**Hand-over note: blue site plug, 16 A**

I visited a hire firm that supplies power to building sites and markets. Its electricians fit and refit plugs on rubber extension cables all year, often outdoors, and want one plug for all their cable sizes. They need a rewirable, straight 16 A, 230 V industrial plug with two poles and earth, to EN 60309-2. We expect to sell 300,000 a year, without cable.

**It must fit**
- The standard socket: shroud 43.5 mm outside, 37.9 mm inside and 37 mm deep. Pins of 5, 5 and 7 mm stand at 120 degrees on a 17.5 mm circle, reaching 36, 36 and 37 mm. A key 6 mm wide and 3.5 mm high sits beside earth.
- The socket lid's hook, which catches 29 to 31 mm from the pins' axis and at least 75 mm behind the shroud's rim.
- Round rubber cable of 6 to 15 mm, with flexible cores of 1 to 2.5 mm².

**It must do**
- Hold the cable against an 80 N pull, tightened by hand with no more than 5 Nm.
- Take 150 N of plugging force, shared by the pins.
- Keep at least 4 mm between poles, through air and over surfaces.
- Keep out dust and splashes to IP54 when plugged in, from -25 to +40 °C.
- Open only with a tool, but an ordinary small screwdriver must do for all the wiring.
- Not feed a flame where plastic touches live metal.

**Limits**
- At most 175 mm long on any cable, and 65 mm across, so that it clears its neighbours on a distribution board.
- At most 200 g.
- Factory cost of €2.40 or less.

The maker is a moulder of wiring accessories. Its presses cannot mould two materials into one piece. Assembly is by hand, without glue or adjustment.

**Design reasoning**

**What the socket fixes and what the cable asks**

The socket settles the front 37 mm, the pins and the key. The lid settles where a lug must stand. The rest is mine: how the plug opens, how it holds the wires, and how one gland suits 6 to 15 mm.

The loads are 50 N on each pin, 80 N on the cable and 5 Nm on the gland. I add 1.1 Nm on each terminal screw. The gland is the hard part, because its grip must close by 4.5 mm in radius.

**Where the body opens**

Two shells split lengthwise would be easy to wire. But their joint would run the length of the grip and cross both the shroud and the cable entry, so it would need a long shaped gasket and several screws.

I split the plug across, just behind the shroud. The front housing carries the pins, and the rear housing is the grip. One round joint needs one bought O-ring, 40 x 2 mm, which also suits presses that cannot mould a seal in place.

The front screws into the rear over 10 mm. A single 3 mm thread would take 3.3 turns and wind up the wired cores. Six starts give an 18 mm lead, so it closes in 10/18 of a turn, or 200 degrees. One start is wider, so lug and key always line up.

A thread that turns by hand needs a lock. A sprung acetal slide drops 2.8 mm into a notch in the front housing as the flange seats. It is drawn back through a 4.4 mm window, which takes a 4 mm screwdriver but no finger.

**Pins that are their own terminals**

A separate terminal on each pin would add pieces and a joint that can warm up. I turn pin and terminal as one piece of free-cutting brass. Both kinds come from 8.5 mm bar, so the cost aim is served by one stock size and no joining. A live pin carries 16 A on 19.6 mm², or 0.8 A/mm².

The wire bore is 3.6 mm across. One M3.5 screw clamps each live core and two clamp the earth. At 1.1 Nm and a friction factor of 0.2, a screw presses with 1.1/(0.2 x 0.0035) = 1,570 N. A flat end with an edge would cut fine strands, so the end is domed to the bore's own radius.

The pins press into holes 0.1 mm undersize in the front housing's floor. On withdrawal their shoulders bear on the floor. On plugging they bear on the contact carrier, a moulding with a tower round each terminal, held by three bought 2.9 x 9.5 mm tapping screws. Each pin's seat there is about 20 mm², so 50 N gives 2.5 MPa. The terminal screws stand behind the threaded spigot and face outward, so all four can be reached once the front is off.

**Gripping 6 to 15 mm by hand**

A saddle with two screws would add metal and a second tightening job. A rubber sleeve that both seals and grips would have to close by 4.5 mm all round, far more than rubber can be squeezed. So I separate the two jobs.

A nut pushes a basket of four stiff fingers down 30 degree ramps in a pinch ring. Its 9 mm of travel closes them by 9 x tan 30° = 5.2 mm, in 4.5 turns. A 15 degree ramp would need 17 mm and over eight turns. A 45 degree ramp would cut the grip by about 40%.

With friction at 0.2, the nut's thread and end wall act on an effective arm of 8.2 mm, so 5 Nm gives about 610 N of thrust. On the ramps this becomes 610/tan(30° + 11°), or roughly 700 N on the sheath.

The basket is keyed to the neck, so the turning nut does not twist the cable. Hooks on the basket catch behind a bead in the nut, so slackening the nut also draws the fingers back.

**Keeping water out**

The thrust passes through the pinch ring into a chloroprene seal against a bulkhead. The ring's rim stops the squeeze at 25%. A single 5.8 mm bore would have to stretch 159% over a 15 mm cable. Rings that tear out at 8 and 11 mm keep the stretch to 38%.

The O-ring sits on a lip inside the front housing's bore, where a 1.47 mm gap squeezes its 2 mm cord by about a quarter. It seals radially, so play in the thread does not matter. The slide's tunnel lies outside it.

**Machines and materials**

At 300,000 a year moulds pay for themselves. Both housings and the carrier are flame-retardant PA6, the nut plain PA6, the slide and basket acetal, and the pinch ring glass-filled PA6.

- Two jaws form the front housing's outside, so the shroud stays parallel. Only its bore is tapered.
- In the rear housing, the tunnel's blade and the bore's core draw first, then a threaded sleeve unscrews.
- The carrier's screw windows open to the rear, so its mould needs no slides.
- The terminal screws are cold headed, rolled, hardened and zinc plated, because of their special end.
- The cable seal is compression moulded, and the slide's spring is coiled from stainless wire.

**Putting it together**

1. Push spring and slide into the rear housing until the barbs catch. Stretch the O-ring onto its lip.
2. Drop cable seal and pinch ring into the neck. Snap the basket into the nut, set it on the neck's ribs and screw it on.
3. Press the pins into the front housing, fit the carrier and drive its three screws.
4. Run in the terminal screws, leaving 3 mm open for the cores.
5. Screw the front home until the slide clicks.

**Against the brief**

- Socket fit: met on the given sizes. The shroud's bore is 37.9 mm at its floor and opens by draft to 38.7 mm near the rim, which only adds clearance, though the standard's tolerance there must still be checked. The lug's catch is 79 mm behind the rim and its top 30.5 mm from the axis.
- Length: met, 146 mm with the nut home and 155 mm on a 15 mm cable, of 175 mm allowed.
- Across: met, about 58 mm from lug to nut, against 65 mm.
- Mass: met, about 191 g, against 200 g.
- Cores of 1 to 2.5 mm²: met. The terminals open to 3 mm, and the screws close to within 0.05 mm of the bore's far wall.
- Distance between poles: met. Terminals are 15.16 - 8.5 = 6.7 mm apart, where 4 mm is asked, with ribs between them to lengthen the surface path.
- Plugging force: not fully shown. The pins' seats see 2.5 MPa, and each carrier screw spreads its 50 N over 4.7 mm of full thread, or 50/(π x 2.9 x 4.7) = 1.2 MPa. Bending of the carrier's 2 mm plate between towers and screws has yet to be worked out.
- Cable pull at 5 Nm: on thick cable 80 N needs a friction of only 80/700 = 0.11. On 6 mm cable the nut reaches its stop, and the seal's spring alone gives an estimated 200 N of thrust. The teeth then need about 0.35; the 0.2 used above would hold only 46 N. To be tested, and unless the teeth bite well enough, the neck must be shortened so that the nut closes further, and the nut's front too, as it stands only 0.5 mm from the grip's bead.
- IP54 and -25 to +40 °C: to be tested. The doubtful places are a 6 mm cable, which stretches the 5.8 mm bore by only 3%, cables just over 8 and 11 mm, which hardly stretch theirs, and the pressed pins, as PA6 relaxes. Leaks would call for smaller seal bores or a seal round each pin.
- Opening only with a tool: met for the housing. Missed at the gland: its nut turns off by hand, which frees the cable, seal and ring and opens a 17 mm passage to the cores. It needs a catch that only a tool releases, which isn't in the model yet. The slide has no open position, so the fitter must hold it back while starting the turn.
- Wiring with a small screwdriver: met by size. The terminal screws need 1.1 Nm, and one left loose can overheat. ISO 2380-1 tests a 3 mm blade to only 0.7 Nm at the usual 0.5 mm thickness, but a 4 x 0.8 mm blade to 2.6 Nm. So the window and the slide's slot are 4.4 mm wide, and one 4 mm screwdriver opens the plug and wires it. The slot leaves the 6 mm wide slide cheeks of 0.8 mm, and 6 x 2.9 - 4.4 x 1.9 = 9 mm² of acetal in all. The slide's strength and the wiring itself are to be tested before release.
- Flame: V0 grades surround all live metal. To be tested on mouldings.
- Cost: not costed. Material, machine time and assembly must be added up against €2.40. One-piece pins from one bar size, a clamp without metal and only four bought pieces serve it.

design.py (build123d, millimetres) builds the pieces and their assembly, and ends with product, the parts list, where each made piece names the folder of its shop programs. Its other words: bodies: what moves as one, the first standing still; joins: how the copies of a body hold; joints: a tree, each at 0 in the pose drawn; after: joints that move first; holds_by: the pair that keeps a setting, or hand, or load; stops: copies that meet at the end of a range; couples: gears, screws, belts and cables; springs: their two ends; order: each copy with the way it comes from, and how far; show: about six seconds of the product at work; stands: false if it is held, hung or bolted down; comes_out: pulls right out; limbs: a latch, tab or flap that bends as part of its piece; yearly: how many are made in a year; spec: the ratings, loads, sizes and flows of such a product; tools: tool points with their payload; tolerances: datums, sizes and fits that matter, by piece.

FILE: design.py
"""Rewirable industrial plug, 16 A 230 V 2P+E, 6 h, IP54. X runs from the cable entry to the pins."""
from math import cos, radians, sin, sqrt, tan

from build123d import *


DRAFT, SHUT_OFF = 0.6, 3
SLOPE = tan(radians(DRAFT))
PLAY = 0.2

# Mating face to EN 60309-2, 16 A three-pole; x = 0 is the collar's front face
SHROUD_R, SHROUD_BORE_R, SHROUD_L = 43.5 / 2, 37.9 / 2, 37
KEY_W, KEY_H, KEY_L, KEY_RELIEF_L = 6, 3.5, 12, 7
PIN_CIRCLE_R = 17.5 / 2
NOSE_FLAT, NOSE_BLEND, NOSE_ANGLE = 0.5, 0.6, 35  # a pin's tip: flat and blend radius in diameters, taper a side
LIVE_D, LIVE_L, LIVE_ANGLES = 5, 36, (60, -60)
EARTH_D, EARTH_L, EARTH_ANGLE = 7, 37, 180
LUG_X, LUG_TOP, LUG_W = -38.5, 30.5, 8  # the socket's lid hooks behind it

# Front housing
COLLAR_R, FLANGE_T, SEAM = 27.5, 3.5, 0.3
RIM_X = FLANGE_T + SHROUD_L
LABEL_X, LABEL_L, LABEL_W = 22, 22, 25  # sunk marking field on the shroud
FLOOR_X, SPIGOT_X, SEAL_BORE_R, MOUTH_R = 1, -10, 21.75, 22.3
HOUSING_THREAD, HOUSING_PITCH, HOUSING_STARTS = 50, 3, 6  # 1 deep; one start is wider, so it enters one way only
PIN_PRESS, BARRIER_T, BARRIER_H = 0.1, 1.4, 5  # pins sit watertight in the floor, with ribs between them
BOSS_CIRCLE_R, BOSS_D, BOSS_H, PILOT_D = 13.5, 6.4, 8, 2.3
FIXING_D, FIXING_L, FIXING_HEAD = 2.9, 9.5, (5.5, 2.4)  # the carrier's screws

# Rear housing; the grip droops, so the gland lies below the pins
DROP = 2
GRIP_ROWS = [(-72, -DROP, 21.3), (-60, -1.6, 21.7), (-48, -0.9, 21.7), (-33, 0, 21.5), (-17, 0, 22)]  # x, centre, radius
COLLAR = [(0, COLLAR_R, 0.4), (-12.5, COLLAR_R, 4), (-17.5, 22.8), (-19.5, 22.3)]
BEAD_X, BEAD_R = -77, 25
BEAD = [(-69, 20.9), (-71.2, 21.4, 2), (-74, BEAD_R, 2), (BEAD_X, BEAD_R, 1.5)]
LUG = [(-53, 19), (-21.5, 19), (-21.5, 21.5), (LUG_X + 3.5, LUG_TOP, 1), (LUG_X, LUG_TOP, 1), (LUG_X, 25.3)]
LUG_POCKET = [(-41.5, 22.4, 0.2), (-26, 22.4, 0.2), (LUG_X + 3.1, LUG_TOP - 1.7), (LUG_X + 1.6, LUG_TOP - 1.7), (LUG_X + 1.6, 24.4)]
BAND_DEPTH, FIELD_DEPTH, FIELD_L = 0.7, 0.2, 10
BAND_UPPER = [(-57, -4), (-37, 7.5), (-29, 12), (-24, 16), (-21.5, 20.5), (-21, 24)]
BAND_LOWER = [(-63, -25), (-60, -17), (-53.5, -9), (-47.5, -4)]
BELLY_UPPER = [(-18, 5.5), (-25, 7), (-31, 5.5), (-41, -0.5)]
BELLY_LOWER = [(-30.5, 0), (-45, -8.5), (-56, -18.5), (-59.5, -25)]
BLOCK_X, BLOCK_W, BLOCK_Z = -25, 12, -27
DOT_R, DOT_H, DOT_ROW = 0.8, 0.25, 1.6  # grip dots: ball radius, height, distance of the staggered rows
NECK_X, NECK_BORE_R, GUIDE_R = -94, 18.8, 16.6
BULKHEAD_X, BULKHEAD_T = -59.5, 3.5  # the cable seal's seat
BORE_ROWS = [(BULKHEAD_X + BULKHEAD_T, -0.3, 18.1), (-24, 0, 18.75)]
O_RING, O_RING_X, GROOVE_R, GROOVE_W = (40, 2), -3, 20.25, 2.6  # greased, stretched on a lip, squeezed by the spigot's bore
LIP_X, LIP_BORE_R, CORING_X = -0.5, 19, -14.2

# Locking slide: a sprung bolt in a tunnel, which drops into the spigot's notch as the flange seats
TUNNEL_X, TUNNEL_Z, TUNNEL_W, TUNNEL_H = -23.4, -23.5, 6.4, 3.2
NOTCH_X, NOTCH_W, SLIDE_TRAVEL = -7, 8.6, 3.3  # the notch allows 3 degrees each way
SLIDE_TAIL = TUNNEL_X + SLIDE_TRAVEL
LEG_X, LEG_W, BARB_X, BARB_Y = -15, 0.8, -19, 3.7  # barbed legs keep it in
PICK_X, PICK_L, PICK_W = -12.5, 1.2, 4.4  # slot in each face for a 4 x 0.8 mm screwdriver, behind a window too narrow for a finger
SPRING_D, SPRING_WIRE, SPRING_COILS, SPRING_FREE = 3, 0.35, 9, 10.5
SCAR_R, SCAR_H = 0.9, 0.5  # room in the tunnel's end for the gate scar on the spring's guide pin

# Terminals and carrier; x = 0 is the back of the floor
TERMINAL_D, WIRE_D, CHAMFER = 8.5, 3.6, 0.4
LIVE_SCREWS, EARTH_SCREWS = (-14.5,), (-14.5, -21)
POLES = [*((a, LIVE_D, LIVE_SCREWS) for a in LIVE_ANGLES), (EARTH_ANGLE, EARTH_D, EARTH_SCREWS)]
SCREW_TO_END, SCREW_TO_BOTTOM, SCREW_GAP = 4.5, 6, 3  # the terminals are sold open by this gap
SCREW_D, SCREW_PITCH, SCREW_L, RUN_OUT = 3.5, 0.6, 6.9, 0.9
HEAD_D, HEAD_H, DRIVE_W, DRIVE_DEPTH = 5.5, 1.6, 1, 0.8
PLATE_R, PLATE_T, TOWER_R, WINDOW_W = 18.3, 2, 6.3, 6

# Gland, screwed home as on the thinnest cable; x = 0 is the nut's back face
NUT_X, NUT_L = -105.5, 28
NUT_ROWS = [(-1, 0, 22.1), (14, 0, 24.3), (29, 0, 26.1)]
NUT_EDGES = [(0, 19.3, 1.5), (7, 27), (25.5, 27), (27, 25.4), (27, 24.8), (NUT_L, 24.6)]  # back chamfer and front step
FLUTE_FLOOR = [(-20, 21.3), (NUT_L, 24)]
FLUTES, FLUTE_TIP, FLUTE_W, FLUTE_SPREAD = 5, 25, 29, 1.05  # spread: degrees a side for each mm from the tip
RIM_NOTCHES, RIM_NOTCH_W, RIM_NOTCH_R = 10, 6, 22.5
GLAND_THREAD, GLAND_PITCH, GLAND_TRAVEL = 43, 2, 9  # the travel spans cables of 6 to 15
END_WALL, ENTRY_R, NUT_BORE_R, PASSAGE_R = 3.5, 8.5, 19.9, 8
THREAD_END = NECK_X - NUT_X
CATCH_X, CATCH_R = 10, 19.3  # a bead in the nut, by which it draws the basket off the ramps
CATCH = [(THREAD_END, CATCH_R + 0.3), (THREAD_END - 0.3, CATCH_R), (CATCH_X + 0.8, CATCH_R), (CATCH_X, NUT_BORE_R + PLAY)]

# Basket: stiff, keeled fingers on short hinges. They are moulded shut, and the cable spreads them
FINGERS, FINGER_W, KEEL_W, SLIT_W = 4, (10, 7.6), (3.4, 3), (1.5, 1)  # widths at root and tip
BASKET_R, BASKET_BORE_R, BASE_X, HINGE_X, KEEL_X, TIP_X = 18.6, 12.1, 5.5, 12, 16, 37
SKIRT_X, SKIRT_GAP = NUT_L + 2, 8  # the skirt's gaps straddle the neck's ribs before the thread starts, so the nut can't twist fingers or cable
HOOK_R, HOOK_W = 19.8, (5.4, 4.7)  # a hook in each gap snaps behind the nut's bead
HOOK = [(END_WALL, 17.8), (END_WALL, 18.7), (7.5, 18.8), (CATCH_X - 0.4, HOOK_R), (CATCH_X, HOOK_R), (CATCH_X, 18)]
HINGE_R, HINGE_T, HEEL = 10, 1.5, (33, 9.3, 5)  # the keel's rounded heel rides on a ramp
TEETH, TOOTH_H = [(29, 3.2), (33, 2.85), (TIP_X, 2.5)], 0.4  # low and blunt, so the whole jaw bears on the sheath
FINGER_FACE = [(END_WALL, HINGE_R + 0.5), (HINGE_X, HINGE_R), (25.5, 4),
               *(p for x, r in TEETH for p in ((x - 2, r + TOOTH_H + 0.2), (x - 1, r), (x - TOOTH_H, r), (x, r + TOOTH_H)))]
FINGER_BACK = [(TIP_X, 5), (27, 5.9), (KEEL_X, 11.2), (HINGE_X, HINGE_R + HINGE_T),
               (BASE_X, 11.9, 0.6), (BASE_X, 13), (END_WALL, 13)]

# Pinch ring and cable seal: the basket's thrust goes on through the ring and squeezes the seal onto the cable
SEAL_R, SEAL_T, SEAL_SQUEEZE, SEAL_BORES = 14.2, 6, 1, (5.8, 8, 11)  # rings tear out for cables over 8 and 11
SEAL_X = BULKHEAD_X - NUT_X - SEAL_T + SEAL_SQUEEZE
RING_X, RING_R, RING_BORE_R, RING_FLOOR_X = 20, 16.6, 14.8, SEAL_X - 2.5
RAMP_ANGLE, RAMP_W, FIN_W = 30, 9.6, 3
RAMP_CORING = [(SEAL_X, 10.6), (SEAL_X, 13.7), (29.5, 13.5), (29.5, 12.9), (34, 10.8)]


def outline(points, plane=Plane.XZ):
    """A closed sketch; a third number rounds that corner."""
    with BuildSketch(plane) as sketch:
        Polygon(*[p[:2] for p in points], align=None)
        for u, v, radius in (p for p in points if len(p) == 3):
            fillet(sketch.vertices().sort_by_distance((u, v, 0))[0], radius)
    return sketch.sketch


def turned(points, z=0, mode=Mode.ADD):
    """Revolves (x, radius) points about an axis along X at height z."""
    return revolve(outline(points, Plane.XZ.shift_origin((0, 0, z))), Axis((0, 0, z), (1, 0, 0)), mode=mode)


def both_sides(points):
    """A sketch that is symmetric about X, from the (x, y) points of one side, front to back."""
    return outline([*points, *((x, -y) for x, y in reversed(points))], Plane.XY)


def around(count, start=0):
    return [Rot(X=start + 360 * k / count) for k in range(count)]


def rib(points, back_w, front_w):
    """A side outline of (x, radius) points, as a bar whose width tapers along X."""
    with BuildPart() as part:
        extrude(outline(points), COLLAR_R, both=True)
        plan = both_sides([(max(p[0] for p in points), front_w / 2), (min(p[0] for p in points), back_w / 2)])
        extrude(plan, 2 * COLLAR_R, both=True, mode=Mode.INTERSECT)
    return part.part


def oblong(back, front, inner, outer):
    return [(back, inner), (front, inner), (front, outer), (back, outer)]


def lofted(rows, sunk=0):
    """A smooth solid through round sections (x, height of the centre, radius)."""
    with BuildPart() as part:
        for x, centre, radius in rows:
            with BuildSketch(Plane((x, 0, centre), x_dir=(0, 0, 1), z_dir=(1, 0, 0))):
                Circle(radius - sunk)
        loft()
    return part.part


def dot_row(skin, x, angles):
    """Places for the balls of a row of grip dots, at angles from the underside."""
    low, high = sorted(p.Z for p, _ in skin.find_intersection_points(Axis((x, 0.01, 0), (0, 0, 1))))
    return [Pos(x, 0, (high + low) / 2) * Rot(X=a) * Pos(0, 0, DOT_R - DOT_H - (high - low) / 2) * Rot(Y=-90) for a in angles]


def pole(angle):
    """A terminal's place on the pin circle, with its screws outward."""
    return Rot(X=angle) * Pos(0, 0, PIN_CIRCLE_R)


def terminal_end(screws):
    return min(screws) - SCREW_TO_END


def make_front_housing():
    thread_r, taper = HOUSING_THREAD / 2, SHROUD_L * SLOPE
    crest = -SHROUD_R - KEY_H
    with BuildPart() as label:
        with BuildSketch(), Locations((LABEL_X, 0)):
            RectangleRounded(LABEL_L, LABEL_W, 2)
        extrude(amount=COLLAR_R)
        turned(oblong(FLANGE_T, RIM_X, 0, SHROUD_R - FIELD_DEPTH), mode=Mode.SUBTRACT)
    with BuildPart() as key:
        ridge = [(-KEY_W / 2, -20.5), (0.1 - KEY_W / 2, crest, 2), (KEY_W / 2 - 0.1, crest, 2), (KEY_W / 2, -20.5)]
        extrude(outline(ridge, Plane.YZ.offset(RIM_X)), KEY_L, dir=(-1, 0, 0))
        with Locations((RIM_X - KEY_L / 2, 0, crest)), GridLocations(0, KEY_W, 1, 2):
            Box(KEY_RELIEF_L, 0.6, KEY_L, mode=Mode.SUBTRACT)
    with BuildPart() as boss:  # with its creepage barrier
        turned([(0, PILOT_D / 2), (0, BOSS_D / 2 + 0.1), (-BOSS_H, BOSS_D / 2), (-BOSS_H, FIXING_D / 2), (0.5 - BOSS_H, PILOT_D / 2)], BOSS_CIRCLE_R)
        add(rib(oblong(-BARRIER_H, 0, 0, BOSS_CIRCLE_R - PILOT_D), BARRIER_T - 0.2, BARRIER_T))
    with BuildPart() as part:
        # Shroud, flange, threaded spigot with a lead-in for the O-ring, and floor
        turned([(FLANGE_T, 0), (FLANGE_T, SHROUD_BORE_R, 0.5), (RIM_X - 1.5, SHROUD_BORE_R + taper), (RIM_X, 19.8),
                (RIM_X, SHROUD_R, 0.6), (FLANGE_T, SHROUD_R, 0.5), (FLANGE_T, COLLAR_R, 0.8), (SEAM, COLLAR_R, 0.3),
                (SEAM, COLLAR_R - 1), (0, COLLAR_R - 1), (0, thread_r), (SPIGOT_X + 0.6, thread_r), (SPIGOT_X, thread_r - 0.6),
                (SPIGOT_X, MOUTH_R + 0.1), (NOTCH_X + PLAY, MOUTH_R), (NOTCH_X + 1.5, SEAL_BORE_R), (FLOOR_X, SEAL_BORE_R - 0.07, 0.5), (FLOOR_X, 0)])
        add(label.part, mode=Mode.SUBTRACT)
        add(key.part)
        with Locations((FLOOR_X, 0, 0)), Locations(around(len(POLES))):
            add(boss.part)
        # Pin holes and the notch for the locking slide
        for angle, d, _ in POLES:
            with Locations(pole(angle)):
                Cylinder((d - PIN_PRESS) / 2, 3 * FLANGE_T, rotation=(0, 90, 0), mode=Mode.SUBTRACT)
        add(rib(oblong(SPIGOT_X, NOTCH_X, -COLLAR_R, -GROOVE_R), NOTCH_W, NOTCH_W), mode=Mode.SUBTRACT)
    return part.part


def grip():
    """The solid grip, with its sunk lightning band and dotted belly."""
    skin, band_floor = lofted(GRIP_ROWS), lofted(GRIP_ROWS, BAND_DEPTH)
    front = BELLY_UPPER[0][0]
    with BuildSketch(Plane.XZ) as belly:
        with BuildLine():
            Spline(BELLY_UPPER)
            Line(BELLY_UPPER[-1], BELLY_LOWER[0])
            Spline(BELLY_LOWER)
            Polyline(BELLY_LOWER[-1], (front, BELLY_LOWER[-1][1]), BELLY_UPPER[0])
        make_face()
    with BuildPart() as band:
        with BuildSketch(Plane.XZ):
            with BuildLine():
                for curve in (BAND_UPPER, BELLY_UPPER, BELLY_LOWER, BAND_LOWER):
                    Spline(curve)
                Polyline(BAND_UPPER[-1], (front, BAND_UPPER[-1][1]), BELLY_UPPER[0])
                for before, after in ((BELLY_UPPER, BELLY_LOWER), (BELLY_LOWER, BAND_LOWER), (BAND_LOWER, BAND_UPPER)):
                    Line(before[-1], after[0])
            make_face()
        extrude(amount=COLLAR_R, both=True)
        add(band_floor, mode=Mode.SUBTRACT)
    field, dots = belly.sketch.face(), []
    for row in range(23):
        x = front - 2.5 - row * DOT_ROW
        for place in dot_row(skin, x, range(-108 + 3 * (row % 2), 109, 6)):
            side = Vector(x, 0, place.position.Z)
            by_block = x > BLOCK_X - 1 and abs(place.position.Y) < BLOCK_W / 2 + 1
            if field.is_inside(side) and field.outer_wire().distance_to(side) > 1 and not by_block:
                dots.append(place)
    with BuildPart() as part:
        add(skin)
        add(band.part, mode=Mode.SUBTRACT)
    return part.part, dots


def make_rear_housing():
    body, dots = grip()
    thread_r, neck_r, pilot_r = HOUSING_THREAD / 2, GLAND_THREAD / 2, SEAL_BORE_R - 0.15
    groove_back, groove_front, (bore_x, _, bore_r) = O_RING_X - GROOVE_W / 2, O_RING_X + GROOVE_W / 2, BORE_ROWS[-1]
    with BuildPart() as lug:
        extrude(outline(LUG), LUG_W / 2, both=True, taper=DRAFT)
        fillet([e for e in lug.edges() if abs(e.center().Y) > LUG_W / 2 - 0.1 and e.center().Z > 21], 0.6)
        recess = extrude(outline(LUG_POCKET, Plane.XZ.offset(LUG_W / 2)), -3, mode=Mode.SUBTRACT)
        mirror(recess, Plane.XZ, mode=Mode.SUBTRACT)
    with BuildPart() as rating_field:
        turned([(-FIELD_L, COLLAR_R - FIELD_DEPTH), (0, COLLAR_R - FIELD_DEPTH), (0, COLLAR_R + 1), (-FIELD_L, COLLAR_R + 1)])
        split(bisect_by=Plane.XY.offset(18.5))
    with BuildPart() as part:
        add(body)
        # Collar, then the bead with the gland's neck
        turned([(0, 0), *COLLAR, (COLLAR[-1][0], 0)])
        turned([(BEAD[0][0], 0), *BEAD, (BEAD_X, neck_r), (NECK_X + 0.8, neck_r), (NECK_X, neck_r - 0.8), (NECK_X, 0)], -DROP)
        add(lug.part)
        add(rating_field.part, mode=Mode.SUBTRACT)
        # Block round the slide's tail
        with BuildPart():
            with BuildSketch(Plane.XY.offset(-19)):
                with Locations((BLOCK_X, 0)):
                    RectangleRounded(16, BLOCK_W, 1.5, align=(Align.MIN, Align.CENTER))
            block = extrude(amount=BLOCK_Z + 19, taper=1)
            fillet(block.edges().group_by(Axis.Z)[0], 1.2)
        # Front bore: thread, coring, and the lip with the O-ring's seat and retaining bead
        turned([(0, 0), (0, thread_r), (SPIGOT_X - 0.5, thread_r), (SPIGOT_X - 0.5, pilot_r + 1.6), (CORING_X, pilot_r + 1.4),
                (CORING_X, pilot_r + 0.1), (groove_back, pilot_r), (groove_back, GROOVE_R + 0.25), (groove_back + 0.7, GROOVE_R), (groove_front, GROOVE_R),
                (groove_front + 0.5, GROOVE_R + 0.15), (LIP_X, GROOVE_R - 0.1), (LIP_X, LIP_BORE_R), (bore_x, bore_r), (bore_x, 0)], mode=Mode.SUBTRACT)
        add(lofted(BORE_ROWS), mode=Mode.SUBTRACT)
        # Neck bore and the passage through the bulkhead
        turned([(NECK_X, 0), (NECK_X, NECK_BORE_R), (BULKHEAD_X, NECK_BORE_R - (BULKHEAD_X - NECK_X) * SLOPE), (BULKHEAD_X, ENTRY_R, 0.5),
                (BULKHEAD_X + BULKHEAD_T, ENTRY_R + 2), (BULKHEAD_X + BULKHEAD_T, 0)], -DROP, Mode.SUBTRACT)
        # Guide ribs for the pinch ring's fins
        with BuildSketch(Plane.YZ.offset(BULKHEAD_X)):
            with Locations((0, -DROP)), GridLocations(2 * GUIDE_R + 3, FIN_W + 2.4, 2, 2):
                Rectangle(3, 2.4)
        extrude(amount=NECK_X - BULKHEAD_X, taper=DRAFT)
        # The slide's tunnel, screwdriver window and barb slots, all outside the seal
        with BuildSketch(Plane.YZ.offset(TUNNEL_X)), Locations((0, TUNNEL_Z)):
            Rectangle(TUNNEL_W, TUNNEL_H)
        extrude(amount=-TUNNEL_X, taper=-DRAFT, mode=Mode.SUBTRACT)
        turned(oblong(TUNNEL_X - SCAR_H, TUNNEL_X, 0, SCAR_R), TUNNEL_Z, Mode.SUBTRACT)
        with BuildSketch(Plane.XY.offset(TUNNEL_Z)), Locations((PICK_X - SLIDE_TRAVEL / 2, 0)):
            Rectangle(SLIDE_TRAVEL + PICK_L + 1, PICK_W)
        extrude(amount=-5, taper=-1, mode=Mode.SUBTRACT)
        with BuildSketch(Plane.XY.offset(TUNNEL_Z + TUNNEL_H / 2)):
            with Locations((TUNNEL_X, 0)), GridLocations(0, 2 * BARB_Y - PLAY, 1, 2):
                Rectangle(BARB_X - TUNNEL_X, 1.2, align=(Align.MIN, Align.CENTER))
        extrude(amount=-6, taper=-DRAFT, mode=Mode.SUBTRACT)
        with Locations(dots):
            Sphere(DOT_R)
    return part.part


def make_gland_nut():
    thread_r = GLAND_THREAD / 2
    skin, dots = lofted(NUT_ROWS), []
    for row in range(13):
        x = 5 + row * DOT_ROW
        half = 180 / FLUTES - 4 - FLUTE_SPREAD * (FLUTE_TIP - x)
        angles = [a for k in range(-7, 7) if abs(a := 5 * k + 2.5 * (row % 2)) < half]
        dots += dot_row(skin, x, [180 + 360 * (k + 0.5) / FLUTES + a for k in range(FLUTES) for a in angles])
    with BuildPart() as flute:
        extrude(outline([(FLUTE_TIP - 11.5, 0), (-10, FLUTE_W / 2), (-10, -FLUTE_W / 2)], Plane.XY.offset(20)), 7, taper=-48)
        turned([(FLUTE_FLOOR[0][0], 0), *FLUTE_FLOOR, (NUT_L, 0)], mode=Mode.SUBTRACT)
    with BuildPart() as part:
        # Inside: thread, the shoulder that meets the neck's end, and the basket's bead and seat
        turned([(0, ENTRY_R, 2), *NUT_EDGES, (NUT_L, thread_r), (THREAD_END, thread_r), *CATCH,
                (END_WALL, NUT_BORE_R, 1.2), (END_WALL, ENTRY_R)])
        with Locations(around(RIM_NOTCHES, 180 / RIM_NOTCHES)):
            add(rib(oblong(NUT_L - 1, NUT_L, RIM_NOTCH_R, COLLAR_R), RIM_NOTCH_W, RIM_NOTCH_W + PLAY), mode=Mode.SUBTRACT)
        add(skin, mode=Mode.INTERSECT)
        with Locations(around(FLUTES)):
            add(flute.part, mode=Mode.SUBTRACT)
        with Locations(dots):
            Sphere(DOT_R)
    return part.part


def nose_length(d):
    return (1 - NOSE_FLAT) * d / 2 / tan(radians(NOSE_ANGLE))


def pin(d, length, screws):
    tip, end = FLANGE_T - FLOOR_X + length, terminal_end(screws)
    with BuildPart() as part:
        turned([(tip, 0), (tip, NOSE_FLAT * d / 2), (tip - nose_length(d), d / 2, NOSE_BLEND * d), (0, d / 2),
                (0, TERMINAL_D / 2), (end + CHAMFER, TERMINAL_D / 2), (end, TERMINAL_D / 2 - CHAMFER), (end, 0)])
        # Pillar terminal: wire bore and tapped holes
        bottom = max(screws) + SCREW_TO_BOTTOM
        turned([(end, 0), (end, WIRE_D / 2 + CHAMFER), (end + CHAMFER, WIRE_D / 2), (bottom, WIRE_D / 2), (bottom + 0.3 * WIRE_D, 0)], mode=Mode.SUBTRACT)
        with BuildSketch(), Locations([(x, 0) for x in screws]):
            Circle(SCREW_D / 2)
        extrude(amount=TERMINAL_D, mode=Mode.SUBTRACT)
    return part.part


def make_live_pin():
    return pin(LIVE_D, LIVE_L, LIVE_SCREWS)


def make_earth_pin():
    return pin(EARTH_D, EARTH_L, EARTH_SCREWS)


def dome(radius):
    """The height of a terminal screw's end, which is rounded to the wire bore over its full width."""
    return WIRE_D / 2 - sqrt((WIRE_D / 2) ** 2 - radius ** 2)


def make_terminal_screw():
    shank_r, top = SCREW_D / 2, SCREW_L + HEAD_H
    with BuildPart() as part:
        with BuildSketch(Plane.XZ) as section:
            with BuildLine():
                end = RadiusArc((0, 0), (shank_r, dome(shank_r)), -WIRE_D / 2)
                Polyline(end @ 1, (shank_r, SCREW_L), (HEAD_D / 2, SCREW_L), (HEAD_D / 2, top), (0, top), (0, 0))
            make_face()
            fillet(section.vertices().sort_by_distance((HEAD_D / 2, top, 0))[0], CHAMFER)
        revolve(axis=Axis.Z)
        with Locations((0, 0, top)):
            Box(2 * HEAD_D, DRIVE_W, 2 * DRIVE_DEPTH, mode=Mode.SUBTRACT)
    return part.part


def make_carrier_screw():
    head_d, head_h = FIXING_HEAD
    with BuildPart() as part:
        revolve(outline([(0, -FIXING_L), (0.3, -FIXING_L), (FIXING_D / 2, 2.3 - FIXING_L), (FIXING_D / 2, 0),
                         (head_d / 2, 0), (head_d / 2, head_h, 1), (0, head_h)]), Axis.Z)
        with Locations((0, 0, head_h)), PolarLocations(0, 2, angular_range=180):
            Box(3, 0.7, 3, mode=Mode.SUBTRACT)
    return part.part


def window(screws):
    """The channel in a tower in which the screws' heads lie sunk, open to the rear."""
    front, back = -BOSS_H - PLATE_T, terminal_end(screws) - PLAY - PLATE_T
    return rib([(front, 3), (front, PLATE_R), (back, PLATE_R), (back, 1)], WINDOW_W + 2 * (front - back) * tan(radians(SHUT_OFF)), WINDOW_W)


def tower(screws):
    """One terminal's tower with its cheeks, and the room in it: pocket, wire entry and the screws' window."""
    depth, plate = PLAY - terminal_end(screws), -BOSS_H - PLATE_T
    back, pocket_r, reach = -depth - PLATE_T, (TERMINAL_D + PLAY) / 2, PLATE_R - PIN_CIRCLE_R - 1.2
    with BuildPart() as outside:
        turned([(-PLAY, 0), (-PLAY, TOWER_R - 0.1), (plate, TOWER_R), (back, TOWER_R - 0.2, 0.5), (back, 0)])
        add(rib([(plate, 0), (plate, reach), (back, reach - 0.2, 2), (back, 0)], 2 * TOWER_R - 1.6, 2 * TOWER_R - 1.2))
    with BuildPart() as room:
        turned([(0, 0), (0, pocket_r + depth * SLOPE), (-depth, pocket_r), (-depth, WIRE_D / 2 + CHAMFER), (back, 3), (back, 0)])
        add(window(screws))
    return outside.part, room.part


def make_contact_carrier():
    towers = [(angle, *tower(screws)) for angle, _, screws in POLES]
    with BuildPart() as part:
        turned([(-BOSS_H, 0), (-BOSS_H, PLATE_R), (-BOSS_H - PLATE_T, PLATE_R, 0.5), (-BOSS_H - PLATE_T, 0)])
        with Locations(around(len(POLES))), Locations((-BOSS_H, 0, BOSS_CIRCLE_R)):
            Cylinder(FIXING_D / 2 + PLAY, 2 * PLATE_T, rotation=(0, 90, 0), mode=Mode.SUBTRACT)
        for angle, outside, room in towers:
            with Locations(pole(angle)):
                add(outside)
                add(room, mode=Mode.SUBTRACT)
    return part.part


def make_locking_slide():
    half, thick = TUNNEL_W / 2 - PLAY, TUNNEL_H - 0.3
    with BuildPart() as part:
        with BuildSketch():
            add(both_sides([(NOTCH_X - PLAY, half), (BARB_X, half), (BARB_X, BARB_Y), (BARB_X - 0.3, BARB_Y), (SLIDE_TAIL, half)]))
            with Locations((SLIDE_TAIL, 0)):  # the spring lies between the legs
                RectangleRounded(2 * (LEG_X - SLIDE_TAIL), 2 * (half - LEG_W), 0.3, mode=Mode.SUBTRACT)
        extrude(amount=thick / 2, both=True)
        with Locations((PICK_X, 0, -thick / 2), (PICK_X, 0, thick / 2)):
            Box(PICK_L, PICK_W, thick - 1, mode=Mode.SUBTRACT)
        turned([(LEG_X, 0), (LEG_X, SPRING_D / 2 - SPRING_WIRE - PLAY), (SLIDE_TAIL, 0.7), (SLIDE_TAIL, 0)])  # the spring's guide pin
    return part.part


def make_slide_spring():
    with BuildPart() as part:
        with BuildSketch():
            Circle(SPRING_D / 2)
            Circle(SPRING_D / 2 - SPRING_WIRE, mode=Mode.SUBTRACT)
        extrude(amount=LEG_X - TUNNEL_X)
    return part.part


def slit():
    """The gap between two jaws."""
    return rib(oblong(KEEL_X, TIP_X, 0, HINGE_R), *SLIT_W)


def make_clamping_basket():
    with BuildPart() as part:
        turned([(END_WALL, BASKET_BORE_R), (END_WALL, BASKET_R), (SKIRT_X, BASKET_R - 0.25), (SKIRT_X, RING_R + 0.5),
                (BASE_X, RING_R + 0.25, 0.5), (BASE_X, BASKET_BORE_R)])
        with Locations(around(FINGERS)):
            add(rib(oblong(BASE_X, SKIRT_X, 0, NUT_BORE_R), SKIRT_GAP - 0.4, SKIRT_GAP + 0.4), mode=Mode.SUBTRACT)
            add(rib(HOOK, *HOOK_W))
        with Locations(around(FINGERS, 180 / FINGERS)):
            add(rib([*FINGER_FACE, *FINGER_BACK], *FINGER_W))
            add(rib([HEEL, *FINGER_BACK[:3]], *KEEL_W))
        with Locations(around(FINGERS)):
            add(slit(), mode=Mode.SUBTRACT)
    return part.part


def ramp_point(radius):
    """Where a ramp of the pinch ring, which rests on a shut finger's heel, has this radius."""
    return HEEL[0] - 0.6 + (HEEL[1] - radius) / tan(radians(RAMP_ANGLE)), radius


def make_pinch_ring():
    rim, fingers = SEAL_X + 0.75 * SEAL_T, around(FINGERS, 180 / FINGERS)  # the rim stops the squeeze at a quarter
    with BuildPart() as coring:
        turned([(RING_X, 0), (RING_X, RING_BORE_R + PLAY), (RING_FLOOR_X, RING_BORE_R), (RING_FLOOR_X, 0)])
        with Locations(fingers):
            add(rib(oblong(RING_X, RING_FLOOR_X, 0, RING_R), RAMP_W + 2.4, RAMP_W + 2.8), mode=Mode.SUBTRACT)
    with BuildPart() as channel:
        # A finger runs between two guide walls on a ramp, which is cored from the front
        add(rib([(RING_X, 0), (RING_X, RING_R), ramp_point(RING_R - 1), ramp_point(PASSAGE_R - 2), (RING_FLOOR_X, 0)], RAMP_W, RAMP_W - 1.4))
        turned([(RING_X, 0), (RING_X, RING_BORE_R + PLAY), (RING_FLOOR_X, RING_BORE_R), (RING_FLOOR_X, 0)], mode=Mode.INTERSECT)
        add(rib(RAMP_CORING, RAMP_W - 3.3, RAMP_W - 3))
    with BuildPart() as part:
        # Fins centre it in the neck and key it there
        with BuildSketch(Plane.YZ.offset(RING_X)), PolarLocations(0, 2, angular_range=180):
            Rectangle(2 * (NECK_BORE_R - 2 * PLAY), FIN_W)
        extrude(amount=rim - RING_X, taper=DRAFT)
        # Cup, with the cable's passage and the seal's recess
        turned([(RING_X, 0), (RING_X, RING_R), (rim, RING_R - (rim - RING_X) * SLOPE), (rim, 0)])
        turned([(RING_X, 0), (RING_X, PASSAGE_R + 0.3), (SEAL_X, PASSAGE_R), (SEAL_X, SEAL_R + 0.1), (rim, SEAL_R + PLAY), (rim, 0)], mode=Mode.SUBTRACT)
        add(coring.part, mode=Mode.SUBTRACT)
        with Locations(fingers):
            add(channel.part, mode=Mode.SUBTRACT)
    return part.part


def make_cable_seal():  # 50 Shore A, alike on both sides
    bore, *tears = (d / 2 for d in SEAL_BORES)
    side = [(0.6, bore), *(p for r in tears for p in ((1.1, r - 0.5), (0.4, r), (1.1, r + 0.3))), (SEAL_T / 2, PASSAGE_R), (SEAL_T / 2, SEAL_R)]
    with BuildPart() as part:
        turned([*side, *((-x, r) for x, r in reversed(side))])
    return part.part


def make_o_ring(bore, cord):
    with BuildPart() as part:
        Torus((bore + cord) / 2, cord / 2)
    return part.part


GLAND_Z = 25.8
AXIS_Z = GLAND_Z + DROP
SLIDE_Z = AXIS_Z + TUNNEL_Z
SCREWS = [(angle, x) for angle, _, screws in POLES for x in screws]

if __name__ == "__main__":
    seam, floor, gland = Location((0, 0, AXIS_Z)), Location((FLOOR_X, 0, AXIS_Z)), Location((NUT_X, 0, GLAND_Z))
    live_pin, screw, fixing, along_x = make_live_pin(), make_terminal_screw(), make_carrier_screw(), Rot(Y=90)
    assembly = Compound(children=[
        seam * make_rear_housing(),  # Rear housing-1
        seam * make_front_housing(),  # Front housing-1
        floor * make_contact_carrier(),  # Contact carrier-1
        *[floor * turn * Location((-BOSS_H - PLATE_T, 0, BOSS_CIRCLE_R), (0, -90, 0)) * fixing for turn in around(len(POLES))],  # Carrier screw
        *[floor * pole(a) * live_pin for a in LIVE_ANGLES],  # Live pin
        floor * pole(EARTH_ANGLE) * make_earth_pin(),  # Earth pin-1
        *[floor * pole(a) * Location((x, 0, SCREW_GAP - WIRE_D / 2)) * screw for a, x in SCREWS],  # Terminal screw
        Location((0, 0, SLIDE_Z)) * make_locking_slide(),  # Locking slide-1
        Location((TUNNEL_X, 0, SLIDE_Z)) * along_x * make_slide_spring(),  # Slide spring-1
        Location((O_RING_X, 0, AXIS_Z)) * along_x * make_o_ring(*O_RING),  # Housing seal-1
        gland * Rot(X=90) * make_gland_nut(),  # Gland nut-1
        gland * Location((SEAL_X + (SEAL_T - SEAL_SQUEEZE) / 2, 0, 0)) * make_cable_seal(),  # Cable seal-1
        gland * make_clamping_basket(),  # Clamping basket-1
        gland * make_pinch_ring(),  # Pinch ring-1
    ])


def thread(male, d, pitch, start, end, **more):
    return {"male": male, "d": d, "pitch": pitch, "from": start, "to": end, **more}


def radial(angle, radius=1, x=0, z=0):
    return [x, -radius * sin(radians(angle)), z + radius * cos(radians(angle))]


def tapped(screws):
    return [thread(False, SCREW_D, SCREW_PITCH, [x, 0, TERMINAL_D / 2], [x, 0, 0]) for x in screws]


def finger(k):
    angle, hinge = 360 * (k + 0.5) / FINGERS, BASE_X + 1
    corners = [[hinge, 0, 0], radial(angle, RING_R + PLAY, TIP_X + 1)]
    return {"name": FINGER_NAMES[k], "of": "Clamping basket-1", "box": [[f(c) for c in zip(*corners)] for f in (min, max)],
            "at": radial(angle, HINGE_R + HINGE_T / 2, NUT_X + hinge, GLAND_Z), "axis": radial(angle + 90), "range": [0, FINGER_SPREAD], "after": {"gland": GLAND_SLACK}}


def hook(k):
    angle, root = 360 * k / FINGERS, BASE_X + 0.3
    corners = [Vector(corner).rotate(Axis.X, angle) for corner in ((root, -3, RING_R), (THREAD_END, 3, NUT_BORE_R))]
    return {"name": f"hook {k + 1}", "of": "Clamping basket-1", "box": [[f(c) for c in zip(*corners)] for f in (min, max)],
            "at": radial(angle, BASKET_R - 0.3, NUT_X + root, GLAND_Z), "axis": radial(angle - 90), "range": [0, 9.5]}


def leg(name, side):
    inner, outer = sorted((side, side * TUNNEL_W))
    return {"name": name, "of": "Locking slide-1", "box": [[SLIDE_TAIL - 1, inner, -TUNNEL_H], [LEG_X - 0.3, outer, TUNNEL_H]],
            "at": [LEG_X - 0.3, side * (TUNNEL_W - LEG_W - 2 * PLAY) / 2, SLIDE_Z], "axis": [0, 0, side], "range": [0, 6]}


BLUE, FORWARD, BACKWARD = "#0a72b2 plastic", [1, 0, 0], [-1, 0, 0]
HOUSING_LEAD = HOUSING_PITCH * HOUSING_STARTS
HOUSING_OPEN = 540
GLAND_SLACK, GLAND_OFF = 360 * GLAND_TRAVEL / GLAND_PITCH, BEAD_X - NECK_X + 1
FINGER_SPREAD, FINGER_NAMES = 11.2, [f"finger {k + 1}" for k in range(FINGERS)]  # degrees, on a 15 mm cable
SCREW_SHUT, SCREW_OUT = -360 * SCREW_GAP / SCREW_PITCH, 360 * TERMINAL_D / 2 / SCREW_PITCH
PINS = dict(zip((*LIVE_ANGLES, EARTH_ANGLE), ("Live pin-1", "Live pin-2", "Earth pin-1")))
FIXINGS = [f"Carrier screw-{k + 1}" for k in range(len(POLES))]
TERMINALS = [f"terminal {k + 1}" for k in range(len(SCREWS))]

product = {
    "name": "CEE 16 A 3-pole plug",
    "yearly": 300000,
    "pieces": {
        "Rear housing": {"folder": "rear_housing", "material": "PA6 V0", "finish": BLUE,
                         "threads": [thread(False, HOUSING_THREAD, HOUSING_PITCH, [0, 0, 0], [SPIGOT_X - 0.5, 0, 0], starts=HOUSING_STARTS),
                                     thread(True, GLAND_THREAD, GLAND_PITCH, [BEAD_X, 0, -DROP], [NECK_X, 0, -DROP])]},
        "Front housing": {"folder": "front_housing", "material": "PA6 V0", "finish": BLUE,
                          "threads": [thread(True, HOUSING_THREAD, HOUSING_PITCH, [0, 0, 0], [SPIGOT_X, 0, 0], starts=HOUSING_STARTS)]},
        "Contact carrier": {"folder": "contact_carrier", "material": "PA6 V0", "finish": "black plastic"},
        "Carrier screw": {"bought": "TAPPING 2.9x9.5"},
        "Live pin": {"folder": "live_pin", "material": "brass C360", "finish": "brass", "threads": tapped(LIVE_SCREWS)},
        "Earth pin": {"folder": "earth_pin", "material": "brass C360", "finish": "brass", "threads": tapped(EARTH_SCREWS)},
        "Terminal screw": {"folder": "terminal_screw", "material": "bolt steel 23MnB4", "finish": "zinc steel",
                           "threads": [thread(True, SCREW_D, SCREW_PITCH, [0, 0, SCREW_L - RUN_OUT], [0, 0, 0])]},
        "Locking slide": {"folder": "locking_slide", "material": "acetal (POM)", "finish": "black plastic"},
        "Slide spring": {"folder": "slide_spring", "material": "stainless steel 304", "finish": "stainless steel"},
        "Housing seal": {"bought": "ORING 40x2"},
        "Gland nut": {"folder": "gland_nut", "material": "PA6", "finish": "#414d4c plastic",
                      "threads": [thread(False, GLAND_THREAD, GLAND_PITCH, [NUT_L, 0, 0], [THREAD_END, 0, 0])]},
        "Cable seal": {"folder": "cable_seal", "material": "rubber CR", "finish": "black rubber"},
        "Clamping basket": {"folder": "clamping_basket", "material": "acetal (POM)", "finish": "white plastic"},
        "Pinch ring": {"folder": "pinch_ring", "material": "PA6-GF30", "finish": "grey plastic"},
    },
    "bodies": {
        "grip": ["Rear housing-1"],
        "front": ["Front housing-1", "Contact carrier-1", *FIXINGS, *PINS.values()],
        "slide": ["Locking slide-1"], "nut": ["Gland nut-1"], "basket": ["Clamping basket-1"],
        **{f"screw {k + 1}": [f"Terminal screw-{k + 1}"] for k in range(len(SCREWS))},
    },
    "joins": [[name, "Front housing-1", "press"] for name in PINS.values()],
    "joints": [
        {"name": "lock", "type": "slide", "on": "grip", "moves": "slide", "at": [LEG_X, 0, SLIDE_Z], "axis": BACKWARD, "range": [0, SLIDE_TRAVEL]},
        {"name": "housing", "type": "screw", "on": "grip", "moves": "front", "at": [0, 0, AXIS_Z], "axis": FORWARD, "pitch": HOUSING_LEAD,
         "range": [0, HOUSING_OPEN], "after": {"lock": SLIDE_TRAVEL}, "comes_out": True, "holds_by": ["Locking slide-1", "Front housing-1"]},
        # The nut turns between the basket's back and its hooks, and its thread on the neck moves both
        {"name": "pinch", "type": "slide", "on": "grip", "moves": "basket", "at": [NECK_X, 0, GLAND_Z], "axis": BACKWARD,
         "range": [0, GLAND_OFF], "comes_out": True},
        {"name": "gland", "type": "hinge", "on": "basket", "moves": "nut", "at": [NUT_X + END_WALL, 0, GLAND_Z], "axis": BACKWARD,
         "range": [0, 360 * GLAND_OFF / GLAND_PITCH]},
        *[{"name": TERMINALS[k], "type": "screw", "on": "front", "moves": f"screw {k + 1}", "at": radial(a, PIN_CIRCLE_R, FLOOR_X + x, AXIS_Z),
           "axis": radial(a), "pitch": SCREW_PITCH, "range": [SCREW_SHUT, SCREW_OUT], "comes_out": True,
           "after": {"lock": SLIDE_TRAVEL, "housing": HOUSING_OPEN}}
          for k, (a, x) in enumerate(SCREWS)],
    ],
    "springs": [{"copy": "Slide spring-1", "from": ["grip", [TUNNEL_X, 0, SLIDE_Z]], "to": ["slide", [LEG_X, 0, SLIDE_Z]]}],
    "limbs": [*(limb(k) for limb in (finger, hook) for k in range(FINGERS)), leg("left leg", 1), leg("right leg", -1)],
    "couples": [{"follows": "pinch", "drive": "gland", "ratio": GLAND_PITCH / 360, "between": ["Rear housing-1", "Gland nut-1"]}],
    "stops": [
        {"joint": "lock", "at": 0, "between": ["left leg", "Rear housing-1"]},
        {"joint": "lock", "at": SLIDE_TRAVEL, "between": ["left leg", "Rear housing-1"]},
        {"joint": "housing", "at": 0, "between": ["Front housing-1", "Rear housing-1"]},
        {"joint": "pinch", "at": 0, "between": ["Gland nut-1", "Rear housing-1"]},
        *[{"joint": TERMINALS[k], "at": SCREW_SHUT, "between": [f"Terminal screw-{k + 1}", PINS[a]]} for k, (a, _) in enumerate(SCREWS)],
    ],
    "order": [
        {"put": ["Rear housing-1"]},
        {"put": ["Slide spring-1"], "from": FORWARD, "travel": 25},
        {"put": ["Locking slide-1"], "from": FORWARD, "travel": 25},
        {"put": ["Housing seal-1"], "from": FORWARD, "travel": 10},
        {"put": ["Cable seal-1"], "from": BACKWARD, "travel": 40},
        {"put": ["Pinch ring-1"], "from": BACKWARD, "travel": 40},
        {"group": "clamp", "steps": [
            {"put": ["Gland nut-1"]},
            {"put": ["Clamping basket-1"], "from": FORWARD, "travel": 30}]},  # pushed in until the hooks snap
        {"put": ["@clamp"], "from": BACKWARD, "travel": 30},
        {"group": "insert", "steps": [
            {"put": ["Front housing-1"]},
            {"put": [*PINS.values()], "from": BACKWARD, "travel": 55},  # pressed in with their tapped holes outward
            {"put": ["Contact carrier-1"], "from": BACKWARD, "travel": 30},
            {"put": FIXINGS, "from": BACKWARD, "travel": 30},
            *[{"put": [f"Terminal screw-{k + 1}"], "from": radial(a), "travel": 20} for k, (a, _) in enumerate(SCREWS)]]},
        {"put": ["@insert"], "from": FORWARD, "travel": 30},  # the spigot pushes the slide back until the notch comes round
    ],
    "show": [
        {"move": {"gland": GLAND_SLACK, **dict.fromkeys(FINGER_NAMES, FINGER_SPREAD)}, "seconds": 1},
        {"move": {"lock": SLIDE_TRAVEL}, "seconds": 0.3},
        {"move": {"housing": HOUSING_OPEN}, "seconds": 1.3},
        {"move": dict.fromkeys(TERMINALS, 0.7 * SCREW_SHUT), "seconds": 1},
        {"move": {"housing": 0}, "seconds": 1.3},
        {"move": {"lock": 0}, "seconds": 0.2},
        {"move": {"gland": 0, **dict.fromkeys(FINGER_NAMES, 0)}, "seconds": 1.2},
    ],
    "stands": False,
    "tolerances": {name: {"general": "ISO 2768-mK", "features": [{"at": [LIVE_L / 2, 0, d / 2], "size": "h9", "ra": 0.8}]}
                   for name, d in (("Live pin", LIVE_D), ("Earth pin", EARTH_D))},
    # IP54 holds only on a cable and in a socket, and 10 kA only behind the supply's 16 A fuse or breaker
    "spec": {"volts": 230, "amps": 16, "hz": 50, "ka": 10, "watts_lost": 0.5, "ip": 54, "grams": 191, "size": [146, 55, 58],
             "use": "held, outdoor", "celsius": [-25, 40], "mates": [["Front housing-1", "CEE 16 3 plug"]],
             "swap": {"pull": BACKWARD, "grip": "Rear housing-1", "live": True, "tools": False},
             "loads": [{"on": "Clamping basket-1", "newtons": 80, "way": BACKWARD}, {"joint": "gland", "newton_metres": 5},
                       *({"joint": name, "newton_metres": 1.1} for name in TERMINALS),
                       *({"on": name, "newtons": 50, "way": BACKWARD} for name in PINS.values())],
             "work": [{"drive": "gland", "by": "hand", "out": "pinch", "travel": GLAND_TRAVEL, "newtons": 400}]},
}
